Subject: A robot that talks people through hand washing and tea making

Hello,

Our clinic studies older adults with dementia who lose their place in everyday tasks. We need a tele-operated assistive robot with a screen for a face. A hidden operator drives it to the person, watches and listens, and plays spoken and video prompts. It handles nothing, and points by turning toward the sink or kettle. We expect to need 5 a year.

People sit or stand. The picture should measure at least 9 inches across the diagonal, with its centre at least 800 mm above the floor. Staff tilt the head by hand, from upright to at least 15 degrees back. It must stay where it is put, and give way at no more than 1.7 N m.

Bathrooms are tight. Keep the robot within 350 x 350 mm in plan and 1,150 mm in height, and let it turn on the spot inside a 450 mm circle. One person lifts it, so 10 kg is the limit.

It drives at 0.5 m/s on dry indoor floors that follow the ADA rules: bevelled sills of 12.7 mm, upright edges of 6.35 mm and ramps of 1:12. It must stop by itself before a stair, forwards and backwards. Someone standing beside it must be able to cut the drive by hand.

Use a 14.4 V supply, like our other equipment. Allow for an average draw of 30 W and 1.1 hours on a charge. The battery must come out without opening the body. We supply the computer, an 11.6 inch tablet of 300 x 190 x 16 mm and 1.0 kg, with its plugs on one short edge.

A small research workshop will build it, with help from local job shops. There is no budget of time for hard moulds, and one technician does the assembly. The electronics must run with the covers off.

Regards,
Clinical research lead

---

## What a tall robot on a small base has to survive

I budget 8.2 kg, but size the running gear for 9.1 kg (89 N), since leads and fasteners tend to add up. The mass centre is estimated at 340 mm above the floor. The load cases are a 1:12 ramp (4.8 degrees), a stop from 0.5 m/s, a sill under one end, and a hand on the head.

## Where the wheels go

| Layout | At the brief's limits | Result |
|---|---|---|
| Drive axle 100 mm behind the centre, one front caster | A 312 mm base sweeps 2 x (156 + 100) = 512 mm | Too wide to turn |
| Central axle, casters fore and aft, all rigid | A 12.7 mm sill under one caster lifts the axle 6.35 mm | Drive wheels lose the floor |
| Central axle, rigid drive wheels, sprung casters | 1 mm of give at a caster moves the head about 8 mm | The face nods |
| Central axle, rigid casters, sprung drive wheels | Wheels follow the floor, casters set the pitch | Chosen |

The casters swivel 123.5 mm ahead of and behind the axle. The skirt is round, with its sides cut flat to the torso's 296 mm width.

## Keeping grip without letting the body lean

Each gear case is also a swing arm, 70 mm from pivot to axle. A plunger pushes it with 42 N at 32.8 mm above the pivot, so the tyre gets 42 x 32.8 / 70 = 20 N. After 7 mm of drop a clip stops the plunger, so it can't push the robot over a caster. A light spring swings the arm further down, until a switch reports that the robot has been lifted.

With the arms' own weight, both tyres carry about 49 N and each caster 20 N. At the foot or crest of a ramp the wheels move 247 / (4 x 12) = 5.1 mm, within 7 mm each way.

Independent arms would let the body lean on its springs. One 8 mm steel shaft therefore ties both arms together.

## Driving: what the ramp needs and what the train gives

Climbing takes 89 / 12 = 7.4 N, rolling about 2.7 N and accelerating at 0.5 m/s² 4.6 N. That is 14.7 N, or 0.24 N m per wheel on a 65 mm tyre.

- **Motor and reducer:** 7 mN m x 56.6 x 0.8 = 0.32 N m rated. The 2 A current limit gives 0.95 N m. The wheel turns at 147 rpm, the motor at 8,320.
- **Teeth:** 0.95 N m puts 52 N on the output gear: 52 / (7 x 0.8 x 0.4) = 23 MPa in acetal, which yields near 65. The ramp's 0.24 N m gives 6.
- **Axle:** 90 N on one tyre, as when a sill rocks the robot on to it, acts 7 mm outside the cross pin's hole, the weakest section: 90 x 7 / 6.0 mm³ = 105 MPa, against about 400 at yield. The usual 24.5 N gives 29.
- **Grip:** 49 N x 0.6 = 29 N, so the tyres slip before the motors stall.

## Seeing a stair in time

A stop takes 0.5 x 0.05 + 0.5² / (2 x 0.5) = 0.275 m. Four infrared sensors in the chassis floor are there too, but see an edge too late for that. Two time-of-flight sensors look further out, and meet the floor about 370 mm ahead of the front caster and 330 mm behind the rear one. Each holds its input low while it sees floor, so a broken lead also stops the robot.

## A neck that holds and gives

At 20 degrees back, a 1.4 kg head centred 130 mm above the pivot asks 1.4 x 9.81 x 0.13 x sin 20° = 0.61 N m. A motor would add leads and mass at the top for a setting that staff make by hand. PET washers between two pairs of cheeks, squeezed by disc springs, hold it instead. The nut is set, with the head upright, until it slips at 0.9 to 1.05 N m. A pin in curved slots limits the tilt to 5 degrees forward and 20 back.

## A frame inside, a skin outside

Shells that carry the load would save a mast, but then nothing could run with the covers off. A 25 x 25 x 2 mm aluminium tube carries the head, computer and electronics. A 10 N push at the screen, more than the robot itself can resist without rocking, puts under 10 MPa in it.

The tablet stands low behind the mast, and the deck is 3 mm steel. Both keep the mass centre down.

The torso shells are 725 mm tall. Powder printing would mean gluing several blocks together, and injection moulding needs a hard mould. Formed ABS needs one simple tool for both torso halves and one for both head halves.

| Pieces | Material | Process | What it asks of the shape |
|---|---|---|---|
| Torso and head shells, platform cover | ABS, 3 mm sheet | Vacuum formed, routed | 1 to 2 degrees of draft, round edges |
| Chassis | ABS | Milled from 30 mm plate | Pockets reached from two sides |
| Gear cases and lids | Acetal | Milled | Bores square to one face, but for the cross pin's |
| Wheels, wheel housings, caster towers, sensor and camera seats | PA12 | Nylon powder printing | Bearing bores drilled or reamed |
| Gears | Acetal; brass motor pinion | Hobbed | Plain discs |
| Shafts, caster stems, plungers | Free-cutting steel | Turned, pinions hobbed | Round steps |
| Caster forks | Aluminium 6061-T6 | Milled, painted | Bores masked |
| Brackets, cradle, head frame, neck tongue | Aluminium 5052-H32 | Laser cut, bent | One thickness, open bends |
| Neck cheeks, seam links | Stainless steel 304 | Laser cut | Flat |
| Deck | Galvanised steel | Laser cut, bent | A tab at each side |
| Mast | Aluminium 6063-T6 | Sawn, drilled | A sleeve round each bolt |

Motors, tyres, caster wheels, bushes, display, cameras, speakers, converter and battery pack are bought.

## Power and leads

Twelve NiMH cells give 14.4 V x 3 Ah = 43 Wh. A 10 A fuse guards the pack, and a manager on the deck charges it and cuts the load at 12 V. Switches, four smaller fuses and the charging socket sit in a recess at the back.

The head's leads pass inside the neck with a slack bow. Two plugs and one screwed ground lead, all reached from above the deck, part the body's wiring from the platform's. The front shell has one plug and a slack loop, so it comes well clear before it is unplugged.

## Building and opening it

Both gearboxes, their housings and the cross shaft are joined on the bench and go into the chassis as one unit. Then come the main board, cover, deck, mast, computer and electronics. The finished head frame goes on by two bolts. The robot is tested bare, with the front shell plugged in and standing before it; then the shells close on steel links along the side seams. The battery goes in from below, for that test and again at the end.

## Check against the brief

- **Watching, listening and prompting:** two cameras, a microphone, two speakers and the screen are drawn. No radio is, so the operator's link rests on the tablet's own, to be tried in the clinic.
- **Picture:** met; 10.4 inches against 9, centred 880 to 891 mm up over the tilt range, against 800.
- **Tilt:** range met, 20 degrees back. The slip torque is to be tested on each robot. Raising the head from fully back also lifts its weight, so a nut set to the full 1.7 N m would ask 1.7 + 0.61 = 2.3 N m there. Set to 1.05 N m at most, it asks 1.05 + 0.61 = 1.66 N m, within the limit. Starting up a ramp asks it to hold 1.4 x 0.13 x (9.81 x sin 24.8° + 0.5 x cos 20°) = 0.83 N m. Both pass narrowly on an estimated head, so both are to be tested with the head fully back.
- **Size:** met; 304 x 312 mm of 350 x 350, and about 1,018 mm of 1,150 at the tallest tilt.
- **Turning circle:** met; about 370 mm of 450 with the head fully back.
- **Mass:** not shown yet; 8.2 kg budgeted, perhaps 9.1 kg built, against 10. The first robot must be weighed, leads and all.
- **Speed:** met by the gearing, 0.5 m/s.
- **Ramp:** missed; only staying upright at rest is met, on the estimated mass centre. There is no brake, and the slope's 7.4 N beats the 2.7 N of rolling, so with the drive cut the robot can roll away. Both motors need light brakes that close when the drive is cut, too weak to lift a caster when they do so at full speed. The plug that stands between the motors must make room for them. With the head forward the uphill caster lifts at 7.7 degrees: (40 N x 115.5 mm - 89 N x 6 mm) / (89 N x 340 mm). Braking downhill adds 2.9 degrees to the ramp's 4.8 and uses all of that; at 8.2 kg, with 31 N on the casters, the limit is only 6.5. Softer plunger springs must leave the casters more load: to be worked out against grip, then tested.
- **Sills and edges:** missed. A 12.7 mm sill lifts the drive wheels past their 7 mm of upward travel, so the robot rocks. Backing over one is the worst case. The arms need at least 12.7 mm of upward travel, and room for it under the cover. The plunger springs push harder as the wheels rise, and must still leave both casters loaded at the top: to be worked out together, then tested. At an upright 6.35 mm edge, tyres starting from rest need a grip of tan 36.4° = 0.74, not 0.6, so they must be grippier or larger.
- **Stairs:** met on paper, 275 mm against 330; to be tested on dark and shiny floors.
- **Drive cut-off:** met; a rocker about 620 mm up at the back cuts both motors. From full speed the robot can then coast 0.5² / (2 x 2.7 / 9.1) = 0.42 m on the level, which the brakes must shorten.
- **Supply and running time:** 14.4 V met. 30 W x 1.1 h = 33 Wh of 43 Wh, so the time is met with a fresh pack.
- **Battery change:** met, but the robot must be laid down and two screws undone.
- **Running with the covers off:** met, driving about too. The front floor sensor and the lower camera stand on an arm bolted to the mast, and look out through a slot in the front shell. On the shell, the sensor would stop the robot whenever that was unplugged. Only the speakers are on the shell, and they play when it is plugged in before the robot.
- **Tablet:** met; its 300 x 190 x 16 mm stand upright in a sponge-lined cradle, plugs on top.
- **5 a year without hard moulds:** met; three simple forming tools make the shells and cover. Assembly by one technician is to be proved on the first robot.

Two weak spots remain. A push of 1.05 / 0.26 = 4.0 N at the top of the head slips the neck, but can also rock the robot, so staff must steady the torso with the other hand. The softer springs must keep both casters down under that 4.0 N. Raising the head from fully back takes 1.66 / 0.26 = 6.4 N, which can still rock the robot, so there the steadying hand stays. The clinic has yet to say whether two hands will do; if not, the neck needs a spring that carries the head's weight. The rear recess is open, and must be kept away from splashes. Beside a sink that can't be relied on, so the panel must be made larger than its opening and sealed to the shell, with splash-proof controls, fuses and socket. The rear floor sensor looks out through that opening, so it must keep its view and be splash-proof too.

Open points, none yet in the model that follows:

- **Hold up its release:** brakes, plunger springs, arm travel, tyres, panel seal, and a neck spring if two hands won't do.

design.py (build123d, millimetres) builds the pieces and their assembly, and ends with product, the parts list, where each made piece names the folder of its shop programs. Its other words: bodies: what moves as one, the first standing still; joins: how the copies of a body hold; joints: a tree, each at 0 in the pose drawn; stops: copies that meet at the end of a range; couples: gears, screws, belts and cables; followers: pushed along until they touch; rolls: how it runs on the floor; springs: their two ends; cables: drawn only; order: each copy with the way it comes from, and how far; show: about six seconds of the product at work; along: threaded on before the wire is fixed; yearly: how many are made in a year; spec: the ratings, loads, sizes and flows of such a product; drives: what moves each axis. Part 1 of 4:

FILE: design.py
"""ED, a tele-operated prompting robot: a screen head on a slab torso, over a two-wheel platform.

The face looks toward -y, and +x is the robot's left.
"""

import functools
import math

from build123d import *


# ---------------------------------------------------------------- shells
WALL, HEAD_WALL, COVER_WALL = 2.2, 2, 2.4  # what forming leaves of 3 mm ABS sheet
DRAFT = 1
LEAN = math.tan(math.radians(DRAFT))
SEAM = 0.2  # each trimmed rim stands back by this much
BODY_W, EDGE_R = 296, 22  # torso and head share their width and upright edges
TORSO_D, TORSO_TOP, TOP_R, HEM = 96, 745, 12, 20
EDGE_FADE = ((50, 6), (132, EDGE_R))  # height and radius: the upright edges die out into the skirt
SKIRT_R, SKIRT_TOP, SHOULDER_R = 156, 73, 30
DOME_MID, DOME_TOP, BLEND_R = (121, 148), 222, 15
SPEAKER_X, SPEAKER_Z, SPEAKER_HOLE = 85, 666, 39
EYE_Z, EYE_SLOT, EYE_R = 229, (12, 22), 5  # the lower camera
OPENING, OPENING_Z = (148, 94), 609
OPENING_HOLES, OPENING_HOLE = (154, 100), 2
HATCH, HATCH_Z, HATCH_T = (162, 108), 294, 3
HATCH_WAY = (134, 82)
HATCH_SCREWS = ((76, 47), (-76, -47))
NECK_Z, TILT, TILT_RANGE = 757, 13, (-5, 20)  # degrees back from upright
HEAD_H, HEAD_D, HEAD_FOOT, BROW_R, CHIN_R = 252, 92, 8, 20, 13  # heights in the head count from the neck's axis
HEAD_NOTCH = (44, 19)  # for the neck: width, and depth from the seam
NOTCH_SAW, NOTCH_RUN, NOTCH_D, NOTCH_Z = 20, 25, 17, TORSO_TOP + 4.5  # the torso's notch is sawn from the side
WINDOW, WINDOW_Z = (214, 163), 127
BROW_Z, LENS_HOLE, MIC_X, MIC_HOLE = 230, 19, -73, 10
CORNER_R = 3.5  # of routed openings
TORSO_LINKS, HEAD_LINKS = (102, 288, 489, 692), (62, 193)
LINK_PITCH, LINK_EYE, LINK_BAR, LINK_T = 14, 8.4, 3, 1
LINK_HOLE = 5.5  # in the shells: it takes up 0.75 each way against the frame

# ---------------------------------------------------------------- holes
CLEAR = {2: 2.2, 2.2: 2.5, 2.5: 2.9, 2.9: 3.3, 3: 3.4, 3.5: 4, 4: 4.5, 5: 5.5}
PILOT = {2: 1.6, 2.2: 1.75, 2.9: 2.3, 3.5: 2.8}  # for tapping screws
CLINCH = {3: (4.2, 6.3, 1.5), 4: (5.4, 7.9, 2)}  # hole, body, height
LEAD_IN = 0.3
PRESS, PIN_PRESS = 0.03, 0.02  # a plain shaft's seat is reamed under size by this much, in plastics and in metal
SPONGE, SPONGE_GAP = (14, 14, 3), 2  # pads that take up the tolerance of a clamp

# ---------------------------------------------------------------- platform
CHASSIS_R, CHASSIS_W, CHASSIS_Z, CHASSIS_TOP = 149, 286, 20, 50
FLOOR_TOP, RIB_TOP, RIM, RIB, POCKET_R = 24, 32, 3, 3, 4.5
RIB_X, RIB_Y = 64, 41.5
BLOCK_W, BLOCK_Y, BEAM_W = 80, 90, 23  # the solid block round each caster, and the beam from it to the posts
POSTS, POST_H, POST_FLATS, POST_INSERT = (140, 208), 32, 10, (6, 10)  # M5, in brass inserts
SPACER_STEPS, SPACER_BORE = ((14, 5.4), (8.5, COVER_WALL + 0.2)), 5.3  # its shank passes the cover, so the deck's screws clamp metal only
COVER_DRAFT, COVER_R, COVER_HOLE = 2, 8, 9
COVER_WAY, COVER_WAY_Y, COVER_WAY_R = (160, 124), 22, 12
BATTERY, BATTERY_Y, BATTERY_PADS = (136, 48, 46), -66, 116  # 12 sub-C cells
FINGER_NOTCH = (18, 22)  # at each end of the pack
KEY_X, KEY_R, BATTERY_PLAY = 45, 4, 0.5  # one ridge in the well runs in a groove between two cells: the pack enters one way only
STRAP_W, DOOR_X, DOOR_EAR, INSERT_DEPTH = 24, 93, 26, 6  # the pack goes in from below, against its strap
CONTACTS, CONTACTS_X, CONTACT_PITCH, CONTACT_SCREWS = (18, 12, 6), -32, 5, 26
CONTACT_POCKET = (4, 8, 1.5)  # each of the pack's plates lies sunk between ribs, so no flat metal bridges them
MAIN_FUSE_AT, FUSE_DISH, FUSE_CORNER, FUSE_RELIEF = (-88, -97), 30, (-69, -80), 3  # beside the pack's door; fingers draw the blade from below
BOARD, BOARD_T, BOARD_SCREWS = (120, 70), 1.6, (108, 58)
BOARD_TAB, TAB_SCREWS = (78, 65), 66  # width and rear edge of the tab that carries the payload socket, behind the deck
SOCKETS = {"battery": (-40, -29), "panel": (-54, -14), "payload": (0, 58), "left motor": (54, 8), "right motor": (-54, 8),
           "left drop": (54, 21), "right drop": (-54, 21), "cliff 1": (30, -30), "cliff 2": (-12, -30), "cliff 3": (42, -30), "cliff 4": (-24, -30)}
LOOM_PINS, HEAVY_PITCH = ("GND", "BAT", "DRIVE", "MAIN"), 3.96  # of the panel socket, from the front; JST VH, 10 A
BOND_PAD = (-30, -21)  # the frame's bond is soldered into the board's ground here
PAYLOAD, PAYLOAD_NOSE, PAYLOAD_HOOD = (53, 12.5, 11), (38, 8, 6), (53, 15, 52)  # DB-25
CLIFF, CLIFF_R, CLIFF_ANGLES = (20, 10, 14), 135, (23, -23, 65, -65)
CLIFF_EYE, CLIFF_EYE_X, CLIFF_SCREW_X = 8, -4, 6
BUSH, CASTER_BUSH = (6, 8, 5, 12, 1), (8, 10, 7, 15, 1)  # bore, outside, length, flange, its thickness

# Both casters are rigid and alike, and set the robot's pitch; the drive wheels between them are sprung.
CASTER_Y, TRAIL, WELL_R, WELL_TOP, WELL_MOUTH = 123.5, 8, 30, 43, (46, 34)  # each well opens through the rim
CASTER_D, CASTER_W, CASTER_HUB, CASTER_CROWN = 40, 16, 28, 5  # a soft tread takes the knock of a sill
CASTER_PIN, CASTER_PIN_L, CASTER_BORE = 5, 24, 5.2
FORK_W, FORK_LEG, FORK_TOP, FORK_T, FORK_HALF, FORK_EYE = 25, 4, 53, 10, 8.5, 6
SHIM, STEM_PLAY = (14, 8, 1), 0.2  # the thrust rings
TOWER_SEAT, TOWER_TOP = FORK_TOP + SHIM[2] + CASTER_BUSH[4], 76  # where its two bushes' flanges lie
STEM_STEPS = ((12, 1.5), (8.05, FORK_T), (7.96, TOWER_TOP + CASTER_BUSH[4] + STEM_PLAY + SHIM[2] - FORK_TOP), (6, 0.75), (7.96, 1.5))  # diameter and length, from the head up
TOWER_D, TOWER_NECK, TOWER_FOOT, TOWER_ROOM = 42, 18, 9, 35
TOWER_HOLE, TOWER_SPIGOT = 40, (39.6, 4)
TOWER_SCREWS = ((34, 8), (-34, 8), (-27, -22), (27, -22))  # from the stem, y away from the axle
ARCH, ARCH_AT, ARCH_TOP = (26, 66), (139, 5), 43  # in the rim: a hanging wheel slides off its axle through it

# ---------------------------------------------------------------- wheel modules
# In a module x points to the rear, y up and z outward, from the axle and the motor's face.
TRACK, TYRE_D, TYRE_W, RIM_D, TREAD = 258, 65, 16, 55, 18
AXLE_Z, CASE_X = TYRE_D / 2, 88
CASE_FLOOR, CASE_H, LID_T = 6, 25, 6
FINE, COARSE, SHIFT, BACKLASH = 0.5, 0.8, 0.3, 0.08  # modules; pinions are shifted out and wheels in
Z_PINION, Z_WHEEL, Z_LAST, Z_OUTPUT = 14, 56, 13, 46
RATIO = (Z_WHEEL / Z_PINION) ** 2 * Z_OUTPUT / Z_LAST  # 56.6: 8320 rpm at the motor give 0.5 m/s
TRAIN_ANGLE = 30
FINE_CENTRES, COARSE_CENTRES = FINE * (Z_PINION + Z_WHEEL) / 2, COARSE * (Z_LAST + Z_OUTPUT) / 2
SECOND_AT, FIRST_AT, MOTOR_AT = (tuple(Vector(COARSE_CENTRES + k * FINE_CENTRES, 0).rotate(Axis.Z, TRAIN_ANGLE))[:2] for k in range(3))
WHEEL_FACE, OUTPUT_FACE, PINION_FACE = 4.5, 7, 5
JOURNAL, GEAR_BORE, OUTPUT_BORE, MOTOR_SHAFT, PINION_BORE = 4, 5, 7, 2.3, 2.36  # the gear seats are knurled; the pinion is bonded
SHAFT_Z, AXLE_START, PINION_Z = 0.7, 1, 6.4
FIRST_STEPS = ((3.96, 5.5), (5.06, 4.8), (FINE * (Z_PINION + 2 + 2 * SHIFT), 5.6), (5, 8.2), (3.96, 5.5))
SECOND_STEPS = ((3.96, 5.5), (4.8, 5.5), (5.06, WHEEL_FACE), (COARSE * (Z_LAST + 2 + 2 * SHIFT), 8.6), (3.96, 5.5))
AXLE_STEPS = ((5.96, 6.2), (9, 9.6), (7.08, OUTPUT_FACE), (5.96, 20.2))
DRIVE_PIN, DRIVE_PIN_AT, AXLE_THREAD = (2.5, 12), 10, 6.5  # the cross pin lies so far from the axle's end
HUB_D, HUB_L, HUB_BORE, WHEEL_WEB, RIM_FLANGE = 17, 11.5, 6.25, 2.5, 1.2
MOTOR, MOTOR_BOSS, MOTOR_OUT, MOTOR_SCREWS, ENCODER = (27.7, 38), (10, 2.6), 13.5, 16, (26, 9)  # RS-385 frame
PIVOT, PIVOT_D, PIVOT_BORE, PIVOT_BOSS, PIVOT_LUG = (70, -3.5), 8, 8.1, 9, 8
BUMP, DROOP = 6, 20  # degrees: the wheels rise 7 and drop 24
CROSS_L, CROSS_PIN, CROSS_WAY = 2 * (CASE_X + CASE_H), (3, 16), 10  # one shaft ties both arms together, so the springs let the body neither lean nor roll
MOTOR_ROUND, ARM_ROOTS, ARM_BLEND = 17, (13, 19), 9
STOP_AT, ANCHOR_AT, PIN_D = (16, 33), (-30, 1.5), 4
LID_SCREWS, LID_DOWELS, DOWEL_D, DOWEL_SLIP = ((42, -3), (27, 38.5), (-21, 13)), ((53, 9), (6, 27)), 3, 3.03
HOUSING_IN, HOUSING_WALL, SIDE_PLAY = -10, 5.5, 0.4
MODULE_SCREWS = ((-18, -5.2), (36, -5.2), (93, 2))  # x and z
STOP_L, ANCHOR_L, PIN_NECK, PIN_END = 35, 20, (2.8, 1.4), 2  # DIN 1469: the spring's hooks lie in the pins' necks
HOOK_AT = -17
SPRING_D, SPRING_WIRE, SPRING_COILS, SPRING_FREE = 8, 0.6, 26, 32  # 2 N at the tyre, to drop it all the way
DROP_SWITCH, DROP_SCREWS, PLUNGER, PLUNGER_TRAVEL = (12.8, 6.5, 5.8), 6.5, (2.4, 4, 3), 2  # pressed in the last 2 of the wheel's 24 mm of drop

# A ride plunger behind each motor presses its tyre down with 20 N, and with 13 N after the 7 mm of drop that a sill of 12.7 asks (ADA 303).
# There its clip stops it, so it can't push the robot over a caster. Both tyres carry 49 N together, and each caster 20 N.
RIDE_D, RIDE_WIRE, RIDE_COILS, RIDE_L, RIDE_FREE = 10, 1.2, 7, 18, 27.5  # 4.4 N/mm: 42 N, and 58 N with the wheel fully up
RIDE_Z, RIDE_OUT, RIDE_IN = 4, 3.3, 3.8
GUIDE_L, GUIDE_BORE, GUIDE_WALL, GUIDE_IN, GUIDE_BRACE = 11, 5.1, 6, -8, 20
RIDE_STEPS = ((11, 2), (7, RIDE_L - RIDE_IN), (4.96, RIDE_IN + GUIDE_L + RIDE_OUT), (4, 0.75), (4.96, 1.5))  # head, the spring's pilot, shank, groove and end
RIDE_X = MOTOR_AT[0] + MOTOR_ROUND
GUIDE_X = RIDE_X + RIDE_STEPS[0][1] + RIDE_L

# ---------------------------------------------------------------- frame
SHEET, PLATE = 1.5, 2  # bent at a radius of one thickness
FRAME_PLAY, TAB_Y = 0.5, 16  # the screws draw each shell's side in by this much on to its tabs
FRAME_X, HEAD_FRAME_X = (BODY_W / 2 - wall - FRAME_PLAY for wall in (WALL, HEAD_WALL))
DECK_W, DECK_T, DECK_R = 274, 3, 8  # steel, with an arm to each post: the mass centre lies low, and midway between the casters
DECK_EDGE = ((38, -54), (57, -116), (83, -116), (92, -38), (DECK_W / 2, -18), (DECK_W / 2, 18), (92, 38), (83, 116), (57, 116), (42, 46))
DECK_Z = CHASSIS_TOP + POST_H + sum(size for _, size in SPACER_STEPS)
DECK_TOP = DECK_Z + DECK_T
DECK_WAY, DECK_WINDOW, DECK_WINDOW_AT = (24, 32), (56, 40), (70, 0)  # the way up from the board's panel socket, and a window that saves weight
MANAGER, MANAGER_AT = (64, 36), (-68, 55)
INLINE, INLINE_NOSE, INLINE_HOOD, INLINE_KEY = (20, 11, 20), (16, 7, 8), (18, 9, 16), 2  # the connectors of the platform and of the front shell
DECK_SOCKET_X, SHELL_SOCKET_X = -82, 80
SHELL_LOOM_X, SHELL_CLIPS, LOOP_X, LOOP_Z = -30, (470, 630), 30, (315, 420)  # the front shell's leads hang in a loop of 330: it comes 290 off before it is unplugged
LOOM_X, CLIP_W = -54, 8
MAST, MAST_WALL, MAST_Y, MAST_TOP = 25, 2, -5, 738
CRUSH_D, CRUSH_BORE, CRUSH_STEPS = 8, 5.2, ((7.85, MAST - MAST_WALL),)  # a sleeve round each bolt keeps the tube from giving
MAST_FRONT, MAST_BACK = MAST_Y - MAST / 2, MAST_Y + MAST / 2
GUSSET_L, GUSSET_TOP, GUSSET_FOOT, GUSSET_RIB, GUSSET_BOLTS = 90, 190, 24, 18, (108, 180)
GUSSET_SCREWS = (56, 70)
BRACKET_H, BRACKET_BOLTS = 30, 16
BRACKET_PINS, BRACKET_PIN, BRACKET_SPINE = (-42, 16), (3, 6), 20  # two pins clock each bracket within 0.5 at its ends
TABLET, TABLET_Z, LINER, SQUEEZE = (190, 16, 300), 119, 4, 0.5
PLUGS = {"Video plug": (-68, (34, 15, 48), (17, 8, 6)), "Dock plug": (-38, (16, 8, 30), (12, 4, 6)), "USB plug": (-21, (14, 8, 36), (12, 4.5, 9))}  # on its top edge: x, hood, nose
CRADLE_WEB, CRADLE_LIP, HOOK_W, CRADLE_TAB, CRADLE_HOLE, PAD = 52, 22, 24, 32, 34, 14
CRADLE_Z = TABLET_Z - LINER - SHEET
HOOK_Z = TABLET_Z + TABLET[2] + LINER + SHEET
CRADLE_BOLTS = tuple(z + k * BRACKET_BOLTS / 2 for z in (CRADLE_Z + CRADLE_HOLE, HOOK_Z - CRADLE_HOLE) for k in (-1, 1))
RACK, RACK_Z, RACK_BOLTS, RACK_NOTCH = (280, 158), 593, (530, 615), (24, 31)  # the plate that carries the electronics
RACK_WAYS, RACK_WAY, RACK_WAY_R = ((-86, 612), (34, 627)), (36, 48), 8
MODULE_T, EAR = 16, 8
MODULES = {"USB hub": (-97, 540, 64, 36), "Serial adapter": (46, 540, 24, 40), "Audio adapter": (110, 540, 24, 40), "Amplifier": (0, 582, 44, 36)}  # x, z, width, height
CONVERTER, CONVERTER_AT, CONVERTER_SCREWS = (74, 99, 36), (101, 621), 60
POWER, POWER_AT, POWER_SCREWS = (30, 112), (-123, 612), ((0, -51), (0, -5), (0, 51))  # the board that shares out the rails
POWER_SOCKETS = {  # middle, pitch and rails; no two take the same plug
    "loom": ((-HEAVY_PITCH / 2, -40), HEAVY_PITCH, ("LOAD", "CHARGE", "MAIN", "DRIVE", "GND")),
    "panel": ((0, -28), HEAVY_PITCH, ("LOAD", "CHARGE", "MAIN", "DRIVE", "GND", "IN")),
    "converter": ((HEAVY_PITCH, -16), HEAVY_PITCH, ("5 V", "12 V", "GND", "IN")),
    "switches": ((0, 5), 2.5, ("DISPLAY", "SOUND", "KEY", "KEY BACK", "12 V")),
    "computer": ((3.75, 14), 2.5, ("KEY", "KEY BACK", "12 V", "GND")),
    "amplifier": ((0, 23), 2.5, ("SOUND", "GND", "")),
    "display": ((-3.75, 32), 2.5, ("DISPLAY", "GND")),
    "hub": ((-7, 41), 2, ("5 V", "GND"))}
NECK_CLIP_Z = 720
SPEAKER_D, SPEAKER_H, SPEAKER_POSTS = 44, 19, 56
CAMERA, CAMERA_T, CAMERA_SCREWS, HOLDER_T, LENS_DROP = 34, 6, 28, 17, 3.5
EYE_GAP, GRIP, GRIP_Z, GRIP_SCREWS, ARM_Z = 1, (36, 10, 8), 252, 26, (301, 264)  # the lower camera's holder hangs on an arm of the frame, clear of the shell: the robot drives with its covers off

# Two floor sensors look out and down, one through the camera's slot and one through the rear opening. They meet the floor 370 ahead of
# the front caster and 330 behind the rear one; from 0.5 m/s the robot stops in 275 (0.05 s, then its ramp of 0.5 m/s2).
# The zones of their fields that meet the skirt are masked
FLOOR_SENSOR, FLOOR_EARS, FLOOR_PLAY = (11, 5, 6), (16, 1.5), 0.3
FRONT_LOOK, REAR_LOOK = (-42.8, 236.5, 28), (41.6, 657, 58)  # y and z of the window, and degrees below level
SENSOR_SEAT, SENSOR_SEAT_Z, SEAT_SCREWS = (30, 10, 10), 661, 23
TAB, INSERT = (16, 12, 6), (4, 4)

# ---------------------------------------------------------------- control panel
PANEL, PANEL_AT, STANDOFF_L, PANEL_SCREWS = (132, 98), (-5, 617), 50, (120, 86)
ROCKERS, ROCKER = ((40, 640), (40, 613), (40, 586), (8, 622)), (12.7, 19)
FUSES, FUSE = tuple((-50, 641 - 18 * k) for k in range(4)), (14, 8)
LAMP_AT, TOGGLE_AT, KNOB_AT, JACK_AT = (12, 641), (6, 603), (6, 584), (-22, 640)
PANEL_TONGUE = (20, 26)

# ---------------------------------------------------------------- neck and head frame
CHEEK_R, CHEEK_T, CHEEK_BOLTS = 15, 2, (711, 729)
TONGUE_R, TONGUE_T = 13, 2.5
FRICTION_D, FRICTION_T, NECK_D, LARGE_WASHER = 20, 1, 6, (18, 6.4, 1.6)
TONGUE_W = MAST + CHEEK_T + TONGUE_T  # its cheeks lie on the same side of each fixed cheek
TONGUE_X = -FRICTION_T - (CHEEK_T + TONGUE_T) / 2
TONGUE_WEB, TONGUE_BOLTS = (30, 196), (41, 68, 186)  # the tongue runs up behind the display as its spine
SPINE_D, SPINE_TAPER = 14, (50, 90)
NECK_STOP_R, NECK_STOP = 19, 4
TONGUE_HOLES = (NECK_D + 0.1, NECK_STOP + 0.1)
NECK_STOP_STEPS = ((6, 1.2), (NECK_STOP, 32.7), (3.2, 0.65), (NECK_STOP, 1.65))  # head, shank, groove and end
SLEEVE_D, SLEEVE_BORE, SLEEVE_EDGE = 10, 6.2, 0.6
SLEEVE_L = MAST - FRICTION_T - TONGUE_T - 0.1  # it slides in with 0.1 of play, which the bolt takes up
DISC_H = 0.94  # of a disc spring as fitted, 1.0 free: 190 N; the nut is set until the upright head slips at 0.9 to 1.05 N m. The head is tilted with the other hand on the torso
FRAME_Y = -20  # the head frame's rear face
MONITOR, MONITOR_PAD, VESA = (243, 180, 16), 5, 75  # VESA MIS-D 75
DRIVER, DRIVER_AT, DRIVER_SCREWS, DRIVER_H = (64, 100), (86, WINDOW_Z), (54, 90), 8
FRAME_WAY, FRAME_WAY_AT, FRAME_WAY_R = (40, 16), (86, 198), 6
MIC_D, MIC_L, GROMMET_D = 9.6, 24, 13

UP = (Align.CENTER, Align.CENTER, Align.MIN)
DOWN = (Align.CENTER, Align.CENTER, Align.MAX)


# ================================================================ shared features
def corners(size, at=(0, 0)):
    return [(at[0] + i * size[0] / 2, at[1] + j * size[1] / 2) for j in (-1, 1) for i in (-1, 1)]


def pair(pitch, at=0):
    return at - pitch / 2, at + pitch / 2


def length(steps, count=None):
    return sum(size for _, size in steps[:count])


def circles(plane, d, points):
    """A sketch of equal holes."""
    with BuildSketch(plane) as sketch:
        with Locations(*points):
            Circle(d / 2)
    return sketch.sketch


def windows(plane, size, points, radius=CORNER_R):
    """A sketch of equal openings with round corners."""
    with BuildSketch(plane) as sketch:
        with Locations(*points):
            RectangleRounded(*size, radius)
    return sketch.sketch


def wrapped(plane, discs):
    """The outline of a band round the discs (centre, radius), which follow each other anticlockwise."""
    normals = []
    for (a, ra), (b, rb) in zip(discs, discs[1:] + discs[:1]):
        normals.append(math.atan2(b[1] - a[1], b[0] - a[0]) - math.acos((ra - rb) / math.dist(a, b)))
    rim = lambda k, angle: Vector(*discs[k][0]) + Vector(math.cos(angle), math.sin(angle)) * discs[k][1]
    with BuildSketch(plane) as sketch:
        with BuildLine():
            for k, leaves in enumerate(normals):
                meets = normals[k - 1]
                ThreePointArc(rim(k, meets), rim(k, meets + (leaves - meets) % math.tau / 2), rim(k, leaves))
                Line(rim(k, leaves), rim((k + 1) % len(discs), leaves))
        make_face()
    return sketch.sketch


def folded(plane, points, thickness):
    """The section of a sheet whose middle runs through the points, bent at an inside radius of one thickness."""
    with BuildSketch(plane) as sketch:
        with BuildLine():
            FilletPolyline(*points, radius=1.5 * thickness)
        trace(line_width=thickness)
    return sketch.sketch


def turned(steps, bore=0, edge=LEAD_IN):
    """A shaft along z from its (diameter, length) steps, with a lead-in at both ends and on its bore."""
    outline = [(d / 2, length(steps, k + end)) for k, (d, _) in enumerate(steps) for end in (0, 1)]
    with BuildPart() as shaft:
        with BuildSketch(Plane.XZ) as half:
            Polygon((bore / 2, 0), *outline, (bore / 2, length(steps)), align=None)
            ends = lambda: half.vertices().group_by(Axis.Y)[0] + half.vertices().group_by(Axis.Y)[-1]
            chamfer([v for v in ends() if v.X > bore / 2 + 0.1], edge)
            if bore:
                chamfer(ends().group_by(Axis.X)[0], LEAD_IN)
        revolve(axis=Axis.Z)
    return shaft.part


def teeth(module, count, shift, z):
    """A gear's outline at height z, 20 degrees, with a tooth on +x."""
    # The flanks are hobbed as involutes and drawn as arcs
    pressure, pitch = math.radians(20), module * count / 2
    base, tip, root = pitch * math.cos(pressure), pitch + module * (1 + shift), pitch - module * (1.25 - shift)
    involute = lambda r: math.tan(math.acos(min(base / r, 1))) - math.acos(min(base / r, 1))
    half = lambda r: (module * (math.pi / 2 + 2 * shift * math.tan(pressure)) - BACKLASH) / (2 * pitch) + involute(pitch) - involute(r)
    at = lambda r, k, side: Vector(r, 0).rotate(Axis.Z, math.degrees(k * math.tau / count + side * half(r)))
    with BuildSketch(Plane.XY.offset(z)) as sketch:
        with BuildLine():
            for k in range(count):
                for side in (-1, 1):
                    ThreePointArc(*(at(r, k, side) for r in (root, pitch + module * shift, tip)))
                Line(at(tip, k, -1), at(tip, k, 1))
                Line(at(root, k, 1), at(root, k + 1, -1))
        make_face()
    return sketch.sketch


def mouths(part, z, sizes):
    """The edges at height z of the bores with these diameters."""
    return [e for e in part.edges().filter_by(GeomType.CIRCLE) if abs(e.arc_center.Z - z) < 1e-6 and any(abs(2 * e.radius - d) < 1e-6 for d in sizes) and e.is_closed]


def opposite(part):
    """The right-hand piece of a left-hand one."""
    with BuildPart() as other:
        add(part.mirror(Plane.XZ))
    return other.part


# ================================================================ shells
def plan(half, depth, radius, z, back=20):
    """A half shell's section at height z: drafted sides, and round edges toward the face."""
    with BuildSketch(Plane.XY.offset(z)) as sketch:
        Polygon((-half + depth * LEAN, -depth), (half - depth * LEAN, -depth), (half + back * LEAN, back), (-half - back * LEAN, back), align=None)
        fillet(sketch.vertices().group_by(Axis.Y)[0], radius)
    return sketch.sketch


def dome(inset, foot):
    """The skirt's upright wall and the dome over it."""
    arc = Edge.make_three_point_arc((SKIRT_R, SKIRT_TOP), DOME_MID, (TORSO_D / 2, DOME_TOP))
    on = lambda r: (r, arc.arc_center.Y + math.sqrt((arc.radius - inset) ** 2 - (r - arc.arc_center.X) ** 2))
    rim = SKIRT_R - inset
    with BuildPart() as bell:
        with BuildSketch(Plane.YZ) as half:
            with BuildLine():
                ThreePointArc(on(rim), on(100), on(10))
                Polyline(on(10), (0, on(10)[1]), (0, foot), (rim, foot), on(rim))
            make_face()
            fillet(half.vertices().group_by(Axis.X)[-1].sort_by(Axis.Y)[-1], SHOULDER_R - inset)
        revolve(axis=Axis.Z)
    return bell.part


@functools.cache
def torso_form(inset=0.0, foot=HEM, back=-SEAM):
    """The torso's front half as a solid, inset from its skin, from the height foot up and back past the seam."""
    half, depth = BODY_W / 2 - inset, TORSO_D / 2 - inset
    rows = ((foot - 10, EDGE_FADE[0][1]), *EDGE_FADE, (TORSO_TOP + 10, EDGE_R))
    sections = [plan(half + 0.3, depth, radius - inset, z) for z, radius in rows]
    bell = dome(inset, foot - 5)
    with BuildPart() as form:
        loft(sections, ruled=True)
        split(bisect_by=Plane((0, 0, TORSO_TOP - inset), z_dir=(0, -LEAN, 1)), keep=Keep.BOTTOM)
        fillet(form.faces().sort_by(Axis.Z)[-1].edges().sort_by(Axis.Y)[:-1], TOP_R - inset)
        skins = form.part.shell(), bell.shell()
        add(bell)
        split(bisect_by=Plane.XZ.offset(-15))
        crease = [e for e in form.edges() if e.center().Z > foot and all(skin.distance_to(e @ 0.3) < 1e-3 for skin in skins)]
        fillet(crease, BLEND_R + inset)
        for side in (1, -1):  # the flat sides run down through the skirt
            split(bisect_by=Plane((side * half, 0, 0), z_dir=(-side, LEAN, 0)))
        split(bisect_by=Plane.XY.offset(foot))
        split(bisect_by=Plane.XZ.offset(-back))
    return form.part


@functools.cache
def head_form(inset=0.0, back=-SEAM):
    """The head's front half as a solid, inset from its skin and running back past the seam."""
    low, high = HEAD_FOOT + inset, HEAD_FOOT + HEAD_H - inset
    with BuildPart() as form:
        extrude(plan(BODY_W / 2 - inset, HEAD_D / 2 - inset, EDGE_R - inset, low - 5), HEAD_H + 10, dir=(0, 0, 1))
        for z, way, radius in ((high, 1, BROW_R), (low, -1, CHIN_R)):
            split(bisect_by=Plane((0, 0, z), z_dir=(0, LEAN, -way)))
            fillet(form.faces().sort_by(Axis.Z)[-1 if way > 0 else 0].edges().sort_by(Axis.Y)[:-1], radius - inset)
        split(bisect_by=Plane.XZ.offset(-back))
    return form.part


def link_holes(heights):
    return circles(Plane.YZ, LINK_HOLE, [(-LINK_PITCH / 2, z) for z in heights])


@functools.cache
def torso_half():
    """A formed half with its link holes and its half of the neck's opening."""
    with BuildPart() as shell:
        add(torso_form())
        add(torso_form(WALL, HEM - 1, 1), mode=Mode.SUBTRACT)
        extrude(link_holes(TORSO_LINKS), BODY_W, both=True, mode=Mode.SUBTRACT)
        with BuildSketch(Plane.XZ), Locations((0, NOTCH_Z)):
            SlotCenterToCenter(NOTCH_RUN, NOTCH_SAW)
        extrude(amount=NOTCH_D, mode=Mode.SUBTRACT)
    return shell.part


@functools.cache
def head_half():
    with BuildPart() as shell:
        add(head_form())
        add(head_form(HEAD_WALL, 1), mode=Mode.SUBTRACT)
        extrude(link_holes(HEAD_LINKS), BODY_W, both=True, mode=Mode.SUBTRACT)
        with Locations((0, 0, HEAD_FOOT)):
            Box(HEAD_NOTCH[0], 2 * HEAD_NOTCH[1], 16, mode=Mode.SUBTRACT)
    return shell.part


def make_front_shell():
    with BuildPart() as shell:
        add(torso_half())
        extrude(circles(Plane.XZ, SPEAKER_HOLE, [(x, SPEAKER_Z) for x in pair(2 * SPEAKER_X)]), TORSO_D, mode=Mode.SUBTRACT)
        extrude(windows(Plane.XZ, EYE_SLOT, [(0, EYE_Z)], EYE_R), TORSO_D, mode=Mode.SUBTRACT)
    return shell.part


def make_rear_shell():
    """Drawn facing -y like the front shell, whose tool it shares."""
    with BuildPart() as shell:
        add(torso_half())
        extrude(windows(Plane.XZ, OPENING, [(0, OPENING_Z)]), TORSO_D, mode=Mode.SUBTRACT)
        extrude(circles(Plane.XZ, OPENING_HOLE, corners(OPENING_HOLES, (0, OPENING_Z))), TORSO_D, mode=Mode.SUBTRACT)
        extrude(windows(Plane.XZ, HATCH_WAY, [(0, HATCH_Z)]), TORSO_D, mode=Mode.SUBTRACT)
        extrude(circles(Plane.XZ, CLEAR[3], [(-x, HATCH_Z + z) for x, z in HATCH_SCREWS]), TORSO_D, mode=Mode.SUBTRACT)
    return shell.part


def make_face_shell():
    with BuildPart() as shell:
        add(head_half())
        extrude(windows(Plane.XZ, WINDOW, [(0, WINDOW_Z)]), HEAD_D, mode=Mode.SUBTRACT)
        extrude(circles(Plane.XZ, LENS_HOLE, [(0, BROW_Z)]), HEAD_D, mode=Mode.SUBTRACT)
        extrude(circles(Plane.XZ, MIC_HOLE, [(MIC_X, BROW_Z)]), HEAD_D, mode=Mode.SUBTRACT)
    return shell.part


def make_head_back():
    with BuildPart() as shell:
        add(head_half())
    return shell.part


def make_seam_link():
    eyes = [(x, 0) for x in pair(LINK_PITCH)]
    with BuildPart() as link:
        with BuildSketch():
            Rectangle(LINK_PITCH, LINK_BAR)
            with Locations(*eyes):
                Circle(LINK_EYE / 2)
                Circle(CLEAR[4] / 2, mode=Mode.SUBTRACT)
        extrude(amount=LINK_T)
    return link.part


def make_rear_cover():
    with BuildPart() as cover:
        extrude(windows(Plane.XY, HATCH, [(0, 0)], 4), HATCH_T)
        extrude(circles(Plane.XY, CLEAR[3], [(-x, z) for x, z in HATCH_SCREWS]), HATCH_T, mode=Mode.SUBTRACT)
    return cover.part


def make_cover_tab():
    with BuildPart() as tab:  # bonded behind the shell, for a heat-set insert
        extrude(windows(Plane.XY, TAB[:2], [(0, 0)], 2), TAB[2])
        Cylinder(INSERT[0] / 2, TAB[2], align=UP, mode=Mode.SUBTRACT)
    return tab.part


def make_speaker_seat():
    posts = [(0, y) for y in pair(SPEAKER_POSTS)]
    with BuildPart() as seat:  # bonded behind the shell
        extrude(wrapped(Plane.XY, [(posts[0], 5), ((0, 0), SPEAKER_D / 2 + 4)]), 4)
        mirror(about=Plane.XZ)
        extrude(circles(Plane.XY, 8, posts), SPEAKER_H + SPONGE_GAP)
        Cylinder(SPEAKER_D / 2 + 0.3, SPEAKER_H, align=UP, mode=Mode.SUBTRACT)
        extrude(circles(Plane.XY.offset(SPEAKER_H + SPONGE_GAP), PILOT[2.9], posts), -10, mode=Mode.SUBTRACT)
    return seat.part


def make_speaker_clamp():
    with BuildPart() as clamp:
        with BuildSketch():
            SlotCenterToCenter(SPEAKER_POSTS, SPONGE[0], rotation=90)
        extrude(amount=SHEET)
        extrude(circles(Plane.XY, CLEAR[2.9], [(0, y) for y in pair(SPEAKER_POSTS)]), SHEET, mode=Mode.SUBTRACT)
    return clamp.part


def looking(side, y, z, down):
    """A floor sensor's place, toward the front (-1) or the rear (1): its window lies at z = 0, and z points back along its beam."""
    return Plane((0, y, z), x_dir=(1, 0, 0), z_dir=(0, -side * math.cos(math.radians(down)), math.sin(math.radians(down)))).location


def sensor_room():
    """The pocket of a floor sensor, open behind the shoulder that its ears stop on."""
    width, high, deep = FLOOR_SENSOR
    with BuildPart() as room:
        Box(width + FLOOR_PLAY, high + FLOOR_PLAY, 2 * deep)
        with Locations((0, 0, deep)):
            Box(FLOOR_EARS[0] + 1, high + 1, 30, align=UP)
    return room.part


FLOOR_SENSORS = looking(-1, *FRONT_LOOK), looking(1, *REAR_LOOK)
FACE_IN, PANEL_Y = TORSO_D / 2 - WALL, MAST_FRONT + STANDOFF_L + PLATE
HOLDER, SEAT = (Plane((0, y, z), x_dir=(-1, 0, 0), z_dir=(0, 1, 0)).location for y, z in ((EYE_GAP - FACE_IN, EYE_Z), (PANEL_Y, SENSOR_SEAT_Z)))


def make_camera_holder():
    room = HOLDER.inverse() * FLOOR_SENSORS[0] * sensor_room()
    with BuildPart() as holder:  # behind the slot, on the eye arm; the front floor sensor sits over the lens
        extrude(windows(Plane.XY, (CAMERA + 6, CAMERA + 12), [(0, 6)]), 3)
        extrude(windows(Plane.XY, (CAMERA + 2, 22), [(0, -LENS_DROP)]), HOLDER_T)
        extrude(windows(Plane.XY, (FLOOR_EARS[0] + 6, 14), [(0, 9)], 2), 7)
        extrude(windows(Plane.XY, GRIP[:2], [(0, GRIP_Z - EYE_Z)], 2), GRIP[2])
        extrude(circles(Plane.XY, 15, [(0, -LENS_DROP)]), HOLDER_T, mode=Mode.SUBTRACT)
        add(room, mode=Mode.SUBTRACT)
        extrude(circles(Plane.XY.offset(HOLDER_T), PILOT[2.2], [(x, -LENS_DROP) for x in pair(CAMERA_SCREWS)]), -9, mode=Mode.SUBTRACT)
        extrude(circles(Plane.XY.offset(GRIP[2]), PILOT[2.9], [(x, GRIP_Z - EYE_Z) for x in pair(GRIP_SCREWS)]), 1 - GRIP[2], mode=Mode.SUBTRACT)
    return holder.part


def make_sensor_seat():
    room = SEAT.inverse() * FLOOR_SENSORS[1] * sensor_room()
    with BuildPart() as seat:  # on the control panel, above the opening's edge
        extrude(windows(Plane.XY, SENSOR_SEAT[:2], [(0, 0)], 2), SENSOR_SEAT[2])
        add(room, mode=Mode.SUBTRACT)
        extrude(circles(Plane.XY, PILOT[2.2], [(x, 0) for x in pair(SEAT_SCREWS)]), SENSOR_SEAT[2], mode=Mode.SUBTRACT)
    return seat.part


# ================================================================ platform
def platform_outline(z, inset=0.0):
    with BuildSketch(Plane.XY.offset(z)) as sketch:
        Circle(CHASSIS_R - inset)
        Rectangle(CHASSIS_W - 2 * inset, 2 * CHASSIS_R + 2, mode=Mode.INTERSECT)
        fillet(sketch.vertices(), 30 - inset)
    return sketch.sketch


def chassis_bays(z, ribbed):
    """The rooms between the rim, the battery well and the caster blocks; lower down, between the ribs too."""
    inside = platform_outline(0, RIM)
    with BuildSketch(Plane.XY.offset(z)) as sketch:
        add(inside)
        with Locations((0, BATTERY_Y)):
            Rectangle(POSTS[0] + 18, BATTERY[1] + 7, mode=Mode.SUBTRACT)
            Rectangle(2 * DOOR_X + 20, DOOR_EAR + 8, mode=Mode.SUBTRACT)
        for end in (-1, 1):
            with Locations((0, end * (BLOCK_Y + 30))):
                Rectangle(BLOCK_W, 60, mode=Mode.SUBTRACT)
            with Locations((0, end * (BLOCK_Y + BEAM_W / 2))):
                Rectangle(POSTS[0] + 18, BEAM_W, mode=Mode.SUBTRACT)
        if ribbed:
            with Locations(*[(x, 28) for x in pair(2 * RIB_X)]):
                Rectangle(RIB, 146, mode=Mode.SUBTRACT)
            with Locations(*[(x, RIB_Y) for x in pair(TAB_SCREWS)]):
                Rectangle(14, BOARD_TAB[1] - RIB_Y, align=(Align.CENTER, Align.MIN), mode=Mode.SUBTRACT)
            with Locations(FUSE_CORNER):
                Rectangle(70, 70, align=Align.MAX, mode=Mode.SUBTRACT)
            with Locations((0, RIB_Y)):
                Rectangle(2 * RIB_X, RIB, mode=Mode.SUBTRACT)
            with Locations(*corners((BOARD_SCREWS[0] + 4, BOARD_SCREWS[1] + 6))):
                Rectangle(16, 18, mode=Mode.SUBTRACT)
        ends = lambda v: [e.tangent_at(e.param_at_point(v.center())) for e in sketch.edges() if e.distance_to(v) < 1e-6]
        fillet([v for v in sketch.vertices() if ends(v)[0].cross(ends(v)[1]).length > 0.1], POCKET_R)
    return sketch.sketch


def wheel_wells():
    inner, middle, outer = CASE_X - 0.6, CASE_X + CASE_H + LID_T + 0.6, TRACK / 2 + TYRE_W / 2 + 2.5
    lug, (near, far) = CASE_X + HOUSING_IN - 1.5, pair(2 * PIVOT_BOSS + 3, PIVOT[0])
    with BuildSketch(Plane.XY.offset(CHASSIS_Z)) as sketch:
        Polygon((inner, -36), (outer, -36), (outer, 38), (middle, 38), (middle, far), (lug, far), (lug, near), (inner, near), align=None)
        fillet(sketch.vertices(), POCKET_R)
        mirror(about=Plane.YZ)
    return sketch.sketch


def battery_way(z, ears, play):
    """The pack's outline with an ear at each end: the finger notches, or the door."""
    with BuildSketch(Plane.XY.offset(z)) as sketch:
        for size in (BATTERY, ears):
            Rectangle(size[0] + play, size[1] + play)
        fillet(sketch.vertices(), POCKET_R)
    return sketch.sketch


def keyed(outline, play):
    """The pack's outline with its groove, or the well's with its ridge."""
    at = (KEY_X, BATTERY[1] / 2 + BATTERY_PLAY)
    with BuildSketch() as sketch:
        add(outline)
        with Locations(at):
            Circle(KEY_R + BATTERY_PLAY - play, mode=Mode.SUBTRACT)
        fillet(sketch.vertices().sort_by_distance(at)[:2], POCKET_R - BATTERY_PLAY + play)
    return sketch.sketch


CASTERS = [(0, y) for y in pair(2 * CASTER_Y)]
WELL_MOUTHS = [(0, y) for y in pair(2 * CHASSIS_R)]
TOWERS = [Rot(0, 0, turn) * Pos(0, CASTER_Y) for turn in (180, 0)]
TOWER_HOLES = [tuple((place * Pos(*at)).position)[:2] for place in TOWERS for at in TOWER_SCREWS]
FUSE_HOLE = (FUSE[0] + 0.3, FUSE[1] + 0.3)
SHAFT_WAY = (2 * (RIB_X + CROSS_WAY), CROSS_WAY)
ARCHES = [(side * ARCH_AT[0], ARCH_AT[1]) for side in (1, -1)]
BOARD_HOLES = corners(BOARD_SCREWS) + [(x, SOCKETS["payload"][1]) for x in pair(TAB_SCREWS)]
CLIFF_PLACES = [Rot(0, 0, angle) * Pos(0, -CLIFF_R, FLOOR_TOP) * Rot(0, 0, 180 * (angle < 0)) for angle in CLIFF_ANGLES]
CLIFF_EYES, CLIFF_SCREWS = ([tuple((place * Pos(x, 0)).position)[:2] for place in CLIFF_PLACES] for x in (CLIFF_EYE_X, CLIFF_SCREW_X))
HOUSING_SCREWS = [(side * (CASE_X + z), x) for side in (1, -1) for x, z in MODULE_SCREWS]
DOOR_SCREWS = STRAP_SCREWS = [(x, BATTERY_Y) for x in pair(2 * DOOR_X)]
DOOR = (2 * DOOR_X + 12, DOOR_EAR)
BATTERY_WELL = Pos(0, BATTERY_Y, CHASSIS_Z) * keyed(battery_way(0, (BATTERY[0] + 2 * FINGER_NOTCH[0], FINGER_NOTCH[1]), 2 * BATTERY_PLAY), BATTERY_PLAY)
DOOR_WELL = Pos(0, BATTERY_Y) * battery_way(CHASSIS_Z, DOOR, 1)
TAPPED_DEPTH, PILOT_DEPTH = 9.5, 12


def make_chassis():
    under, top = Plane.XY.offset(CHASSIS_Z), Plane.XY.offset(CHASSIS_TOP)
    height = CHASSIS_TOP - CHASSIS_Z
    with BuildPart() as chassis:
        extrude(platform_outline(CHASSIS_Z), height, dir=(0, 0, 1))
        extrude(chassis_bays(RIB_TOP, False), height, dir=(0, 0, 1), mode=Mode.SUBTRACT)
        extrude(chassis_bays(FLOOR_TOP, True), RIB_TOP - FLOOR_TOP, dir=(0, 0, 1), mode=Mode.SUBTRACT)
        extrude(BATTERY_WELL, height, dir=(0, 0, 1), mode=Mode.SUBTRACT)
        extrude(DOOR_WELL, FLOOR_TOP - CHASSIS_Z, dir=(0, 0, 1), mode=Mode.SUBTRACT)
        extrude(circles(Plane.XY.offset(FLOOR_TOP), INSERT[0], DOOR_SCREWS), INSERT_DEPTH, mode=Mode.SUBTRACT)
        extrude(wheel_wells(), FLOOR_TOP - CHASSIS_Z, dir=(0, 0, 1), mode=Mode.SUBTRACT)
        extrude(windows(under, ARCH, ARCHES, POCKET_R), ARCH_TOP - CHASSIS_Z, mode=Mode.SUBTRACT)
        extrude(windows(Plane.XY.offset(FLOOR_TOP), SHAFT_WAY, [(0, PIVOT[0])], POCKET_R), RIB_TOP - FLOOR_TOP, mode=Mode.SUBTRACT)
        extrude(circles(under, 2 * WELL_R, CASTERS), WELL_TOP - CHASSIS_Z, mode=Mode.SUBTRACT)
        extrude(windows(under, WELL_MOUTH, WELL_MOUTHS, 9), WELL_TOP - CHASSIS_Z, mode=Mode.SUBTRACT)
        extrude(circles(under, TOWER_HOLE, CASTERS), height, mode=Mode.SUBTRACT)
        extrude(circles(under, FUSE_DISH, [MAIN_FUSE_AT]), RIB_TOP - PLATE - CHASSIS_Z, mode=Mode.SUBTRACT)
        with BuildSketch(under):  # the fuse holder snaps into the web over the dish
            with Locations(MAIN_FUSE_AT):
                Rectangle(*FUSE_HOLE)
            with Locations(*corners(FUSE_HOLE, MAIN_FUSE_AT)):
                Circle(FUSE_RELIEF / 2)
        extrude(amount=RIB_TOP - CHASSIS_Z, mode=Mode.SUBTRACT)
        for d, points in ((CLIFF_EYE, CLIFF_EYES), (CLEAR[3], CLIFF_SCREWS), (CLEAR[3.5], HOUSING_SCREWS)):
            extrude(circles(under, d, points), RIB_TOP - CHASSIS_Z, mode=Mode.SUBTRACT)
        for d, points in ((POST_INSERT[0], corners(POSTS)), (PILOT[3.5], TOWER_HOLES)):
            extrude(circles(top, d, points), -PILOT_DEPTH, mode=Mode.SUBTRACT)
        for plane, points in ((top, STRAP_SCREWS), (Plane.XY.offset(RIB_TOP), BOARD_HOLES)):
            extrude(circles(plane, 3, points), -TAPPED_DEPTH, mode=Mode.SUBTRACT)
    return chassis.part


def cover_form(inset=0.0, below=-SEAM):
    """The platform's cover as a solid, inset from its skin and reaching below its rim."""
    slope, top = math.tan(math.radians(COVER_DRAFT)), CHASSIS_TOP + POST_H + COVER_WALL - inset
    sections = [platform_outline(z, inset + (z - CHASSIS_TOP) * slope) for z in (CHASSIS_TOP - below, top)]
    with BuildPart() as form:
        loft(sections, ruled=True)
        fillet(form.faces().sort_by(Axis.Z)[-1].edges(), COVER_R - inset)
    return form.part


def make_platform_cover():
    top = Plane.XY.offset(DECK_Z)
    with BuildPart() as cover:
        add(cover_form())
        add(cover_form(COVER_WALL, 1), mode=Mode.SUBTRACT)
        extrude(windows(top, COVER_WAY, [(0, COVER_WAY_Y)], COVER_WAY_R), -20, mode=Mode.SUBTRACT)
        extrude(circles(top, COVER_HOLE, corners(POSTS)), -20, mode=Mode.SUBTRACT)
    return cover.part


def make_deck_spacer():
    return turned(SPACER_STEPS, SPACER_BORE)


STRAP_H = FLOOR_TOP + BATTERY[2] + SPONGE_GAP - CHASSIS_TOP


def make_battery_door():
    with BuildPart() as door:
        extrude(battery_way(0, DOOR, 0), PLATE, dir=(0, 0, 1))
        extrude(circles(Plane.XY, CLEAR[3], [(x, 0) for x, _ in DOOR_SCREWS]), PLATE, mode=Mode.SUBTRACT)
    return door.part


def make_battery_strap():
    leg, foot, top = BATTERY[0] / 2 + 2 + SHEET / 2, SHEET / 2, STRAP_H + SHEET / 2
    with BuildPart() as strap:
        extrude(folded(Plane.XZ, [(-DOOR[0] / 2, foot), (-leg, foot), (-leg, top), (leg, top), (leg, foot), (DOOR[0] / 2, foot)], SHEET), STRAP_W / 2, both=True)
        extrude(circles(Plane.XY, CLEAR[3], [(x, 0) for x, _ in STRAP_SCREWS]), SHEET, mode=Mode.SUBTRACT)
        extrude(windows(Plane.XY.offset(STRAP_H), (CONTACTS[0] - 1, 7), [(CONTACTS_X, 0)], 2), SHEET, mode=Mode.SUBTRACT)
        extrude(circles(Plane.XY.offset(STRAP_H), PILOT[2.2], [(x, 0) for x in pair(CONTACT_SCREWS, CONTACTS_X)]), SHEET, mode=Mode.SUBTRACT)
    return strap.part


TAB_ROOT, TAB_ROOT_R = (BOARD_TAB[0] / 2, BOARD[1] / 2), 2


def make_main_board():
    with BuildPart() as board:
        Box(*BOARD, BOARD_T, align=UP)
        Box(*BOARD_TAB, BOARD_T, align=(Align.CENTER, Align.MIN, Align.MIN))
        fillet([e for e in board.edges().filter_by(Axis.Z) if math.dist((abs(e.center().X), e.center().Y), TAB_ROOT) < 1e-6], TAB_ROOT_R)
        extrude(circles(Plane.XY, 3.2, BOARD_HOLES), BOARD_T, mode=Mode.SUBTRACT)
    return board.part


FORK_AXLE = (-TRAIL, CASTER_D / 2)


def make_caster_fork():
    """On the swivel's axis, with the floor at z = 0 and the wheel toward -y."""
    edge, crown = 1.5, FORK_TOP - FORK_T
    side = wrapped(Plane.YZ, [(FORK_AXLE, FORK_EYE), *(((y * (FORK_HALF - edge), z), edge) for y, z in ((1, crown), (1, FORK_TOP - edge), (-1, FORK_TOP - edge)))])
    with BuildPart() as fork:
        extrude(side, FORK_W / 2, both=True)
        Box(FORK_W - 2 * FORK_LEG, 60, crown, align=UP, mode=Mode.SUBTRACT)
        Cylinder(CASTER_BUSH[0] / 2, FORK_TOP, align=UP, mode=Mode.SUBTRACT)
        chamfer(mouths(fork, crown, [CASTER_BUSH[0]]), LEAD_IN)
        extrude(circles(Plane.YZ, CASTER_PIN - PIN_PRESS, [FORK_AXLE]), FORK_W, both=True, mode=Mode.SUBTRACT)
    return fork.part


def make_caster_stem():
    return turned(STEM_STEPS)


def make_caster_tower():
    """A cap over a caster's well, on the swivel's axis and with the floor at z = 0. The stem turns in its two bushes."""
    foot, spigot = Plane.XY.offset(CHASSIS_TOP), Plane.XY.offset(CHASSIS_TOP - TOWER_SPIGOT[1])
    lobes = [(at, 5) for at in TOWER_SCREWS]
    with BuildPart() as tower:
        extrude(wrapped(foot, [lobes[0], ((0, 0), TOWER_D / 2), *lobes[1:]]), TOWER_FOOT, dir=(0, 0, 1))
        with Locations((0, 0, CHASSIS_TOP + TOWER_FOOT)):
            Cone(TOWER_SPIGOT[0] / 2, TOWER_NECK / 2, TOWER_TOP - CHASSIS_TOP - TOWER_FOOT, align=UP)
        extrude(circles(spigot, TOWER_SPIGOT[0], [(0, 0)]), TOWER_SPIGOT[1])
        extrude(circles(spigot, TOWER_ROOM, [(0, 0)]), TOWER_SEAT - spigot.origin.Z, mode=Mode.SUBTRACT)
        extrude(circles(foot, CASTER_BUSH[1], [(0, 0)]), TOWER_TOP, mode=Mode.SUBTRACT)
        extrude(circles(foot, CLEAR[3.5], TOWER_SCREWS), TOWER_FOOT, mode=Mode.SUBTRACT)
        chamfer([edge for z, d in ((TOWER_SEAT, CASTER_BUSH[1]), (TOWER_TOP, CASTER_BUSH[1]), (spigot.origin.Z, TOWER_SPIGOT[0])) for edge in mouths(tower, z, [d])], LEAD_IN)
    return tower.part

# ================================================================ wheel modules
CASE_BANDS = ([((0, 0), 23.5), (MOTOR_AT, MOTOR_ROUND), (LID_SCREWS[1], 5), (LID_SCREWS[2], 5)], [((0, 0), ARM_ROOTS[0]), (PIVOT, PIVOT_BOSS), (FIRST_AT, ARM_ROOTS[1])])
GEAR_ROOMS = (((0, 0), 20.5), (SECOND_AT, 16), (FIRST_AT, 16), (MOTOR_AT, 12))
MOTOR_HOLES = [tuple(Vector(MOTOR_AT) + Vector(0, y).rotate(Axis.Z, TRAIN_ANGLE))[:2] for y in pair(MOTOR_SCREWS)]
SHARED_BORES = ((BUSH[1], [(0, 0)]), (JOURNAL, [SECOND_AT, FIRST_AT]))
DOWEL_DEPTH, LID_THREAD, LID_COUNTERBORE = 6, 11, (6, 3.2)


def case_outline():
    """A band round the gears, and one out to the pivot. The ride plunger bears on the round behind the motor."""
    with BuildSketch() as outline:
        for discs in CASE_BANDS:
            add(wrapped(Plane.XY, discs))
        fillet([outline.vertices().sort_by_distance(near)[0] for near in ((RIDE_X, FIRST_AT[1]), (SECOND_AT[0], -ARM_ROOTS[0]))], ARM_BLEND)
    return outline.sketch


@functools.cache
def make_left_gear_case():
    """The gear case is also the arm that the wheel swings on."""
    top = Plane.XY.offset(CASE_H)
    with BuildPart() as case:
        extrude(case_outline(), CASE_H, dir=(0, 0, 1))
        for centre, radius in GEAR_ROOMS:
            extrude(circles(top, 2 * radius, [centre]), CASE_FLOOR - CASE_H, mode=Mode.SUBTRACT)
        for d, points in (*SHARED_BORES, (PIVOT_D - PRESS, [PIVOT]), (MOTOR_BOSS[0], [MOTOR_AT]), (CLEAR[2.5], MOTOR_HOLES), (PIN_D, [STOP_AT])):
            extrude(circles(top, d, points), -CASE_H, mode=Mode.SUBTRACT)
        extrude(circles(top, 3, LID_SCREWS), -LID_THREAD, mode=Mode.SUBTRACT)
        extrude(circles(top, DOWEL_D, LID_DOWELS), -DOWEL_DEPTH, mode=Mode.SUBTRACT)
        for z, sizes in ((0, (MOTOR_BOSS[0], PIVOT_D - PRESS)), (CASE_FLOOR, (BUSH[1], JOURNAL)), (CASE_H, (DOWEL_D,))):
            chamfer(mouths(case, z, sizes), LEAD_IN)
        extrude(circles(Plane.XZ, CROSS_PIN[0], [(PIVOT[0], CASE_H / 2)]), 2 * PIVOT_BOSS, both=True, mode=Mode.SUBTRACT)
    return case.part


@functools.cache
def make_left_gear_lid():
    top = Plane.XY.offset(LID_T)
    with BuildPart() as lid:
        extrude(case_outline(), LID_T, dir=(0, 0, 1))
        for d, points in (*SHARED_BORES, (CLEAR[3], LID_SCREWS), (DOWEL_SLIP, LID_DOWELS)):
            extrude(circles(top, d, points), -LID_T, mode=Mode.SUBTRACT)
        extrude(circles(top, LID_COUNTERBORE[0], LID_SCREWS), -LID_COUNTERBORE[1], mode=Mode.SUBTRACT)
        chamfer(mouths(lid, 0, (BUSH[1], JOURNAL, DOWEL_SLIP)), LEAD_IN)
    return lid.part


DROPPED = Vector(PIVOT) + (Vector(STOP_AT) - Vector(PIVOT)).rotate(Axis.Z, DROOP)  # the stop pin, with the wheel hanging free
SWITCH_AT = (DROPPED.X, DROPPED.Y - PIN_D / 2 - 1 - DROP_SWITCH[1] / 2)
SWITCH_SCREWS = [(x, SWITCH_AT[1] - 1) for x in pair(DROP_SCREWS, SWITCH_AT[0])]


@functools.cache
def make_left_wheel_housing():
    """A bearing of the cross shaft, the slot whose ends stop the arm's swing, and the ride plunger's guide."""
    foot, wall, guide = FLOOR_TOP - AXLE_Z, Plane.XY.offset(-SIDE_PLAY), Plane.YZ.offset(GUIDE_X)
    arm = Vector(STOP_AT) - Vector(PIVOT)
    play = math.degrees(0.25 / arm.length)
    with BuildPart() as housing:
        with BuildSketch(wall) as sill:  # low under the motor, and braced up to the guide
            Polygon((-37, foot), (GUIDE_X, foot), (GUIDE_X, GUIDE_BRACE), (PIVOT[0], 5.5), (23, 5.5), (23, 7.5), (-37, 7.5), align=None)
            fillet(sill.vertices().group_by(Axis.X)[0].sort_by(Axis.Y)[-1], 3)
            with Locations(PIVOT):
                Circle(PIVOT_LUG)
        extrude(amount=HOUSING_IN + SIDE_PLAY)
        extrude(windows(wall.offset(-HOUSING_WALL), (DROP_SWITCH[0] + 2, DROP_SWITCH[1] + 1), [SWITCH_AT], 0.5), HOUSING_IN, mode=Mode.SUBTRACT)
        with BuildSketch(wall) as tower:
            Polygon((-12, 0), (23, 0), (23, 29), (26, 35), (26, 44), (11, 44), align=None)
            fillet(tower.vertices().group_by(Axis.Y)[-1], 3)
        extrude(amount=-HOUSING_WALL)
        with BuildSketch(guide) as post:
            top, (inner, outer) = MOTOR_AT[1] + GUIDE_WALL, pair(2 * GUIDE_WALL, RIDE_Z)
            Polygon((foot, GUIDE_IN), (GUIDE_BRACE, GUIDE_IN), (top, inner), (top, outer), (foot, outer), align=None)
            fillet(post.vertices().group_by(Axis.X)[-1], 4)
        extrude(amount=GUIDE_L)
        extrude(circles(guide, GUIDE_BORE, [(MOTOR_AT[1], RIDE_Z)]), GUIDE_L, mode=Mode.SUBTRACT)
        with BuildSketch(wall):
            SlotArc(Edge.make_three_point_arc(*(Vector(PIVOT) + arm.rotate(Axis.Z, a) for a in (play - BUMP, DROOP / 2, DROOP - play))), PIN_D + 0.5)
        extrude(amount=HOUSING_IN, mode=Mode.SUBTRACT)
        extrude(circles(Plane.XY, PIVOT_BORE, [PIVOT]), HOUSING_IN, mode=Mode.SUBTRACT)
        chamfer(mouths(housing, -SIDE_PLAY, [PIVOT_BORE]) + mouths(housing, HOUSING_IN, [PIVOT_BORE]), LEAD_IN)
        extrude(circles(Plane.XY, PIN_D, [ANCHOR_AT]), HOUSING_IN, mode=Mode.SUBTRACT)
        extrude(circles(Plane.XY, PILOT[2], SWITCH_SCREWS), HOUSING_IN, mode=Mode.SUBTRACT)
        extrude(circles(Plane.XZ.offset(-foot), PILOT[3.5], MODULE_SCREWS), -11, mode=Mode.SUBTRACT)
    return housing.part


def make_right_gear_case():
    return opposite(make_left_gear_case())


def make_right_gear_lid():
    return opposite(make_left_gear_lid())


def make_right_wheel_housing():
    return opposite(make_left_wheel_housing())


def gear(module, count, shift, face, bore):
    with BuildPart() as wheel:
        extrude(teeth(module, count, shift, 0), face, dir=(0, 0, 1))
        Cylinder(bore / 2, face, align=UP, mode=Mode.SUBTRACT)
        chamfer([e for e in wheel.edges().filter_by(GeomType.CIRCLE) if e.is_closed], LEAD_IN)
    return wheel.part


def make_motor_pinion():
    return gear(FINE, Z_PINION, SHIFT, PINION_FACE, PINION_BORE)


def make_gear_wheel():
    return gear(FINE, Z_WHEEL, -SHIFT, WHEEL_FACE, GEAR_BORE)


def make_output_gear():
    return gear(COARSE, Z_OUTPUT, -SHIFT, OUTPUT_FACE, OUTPUT_BORE)


def pinion_shaft(steps, k, module, count):
    """A shaft whose step k is a pinion."""
    with BuildPart() as shaft:
        add(turned(steps))
        with Locations((0, 0, length(steps, k))):
            Cylinder(steps[k][0], steps[k][1], align=UP, mode=Mode.SUBTRACT)
        extrude(teeth(module, count, SHIFT, length(steps, k)), steps[k][1], dir=(0, 0, 1))
    return shaft.part


def make_first_shaft():
    return pinion_shaft(FIRST_STEPS, 2, FINE, Z_PINION)


def make_second_shaft():
    return pinion_shaft(SECOND_STEPS, 3, COARSE, Z_LAST)


def make_axle():
    with BuildPart() as axle:
        add(turned(AXLE_STEPS))
        extrude(circles(Plane.YZ, DRIVE_PIN[0], [(0, length(AXLE_STEPS) - DRIVE_PIN_AT)]), HUB_D, both=True, mode=Mode.SUBTRACT)
        with Locations((0, 0, length(AXLE_STEPS))):
            Cylinder(1.5, AXLE_THREAD, align=DOWN, mode=Mode.SUBTRACT)
    return axle.part
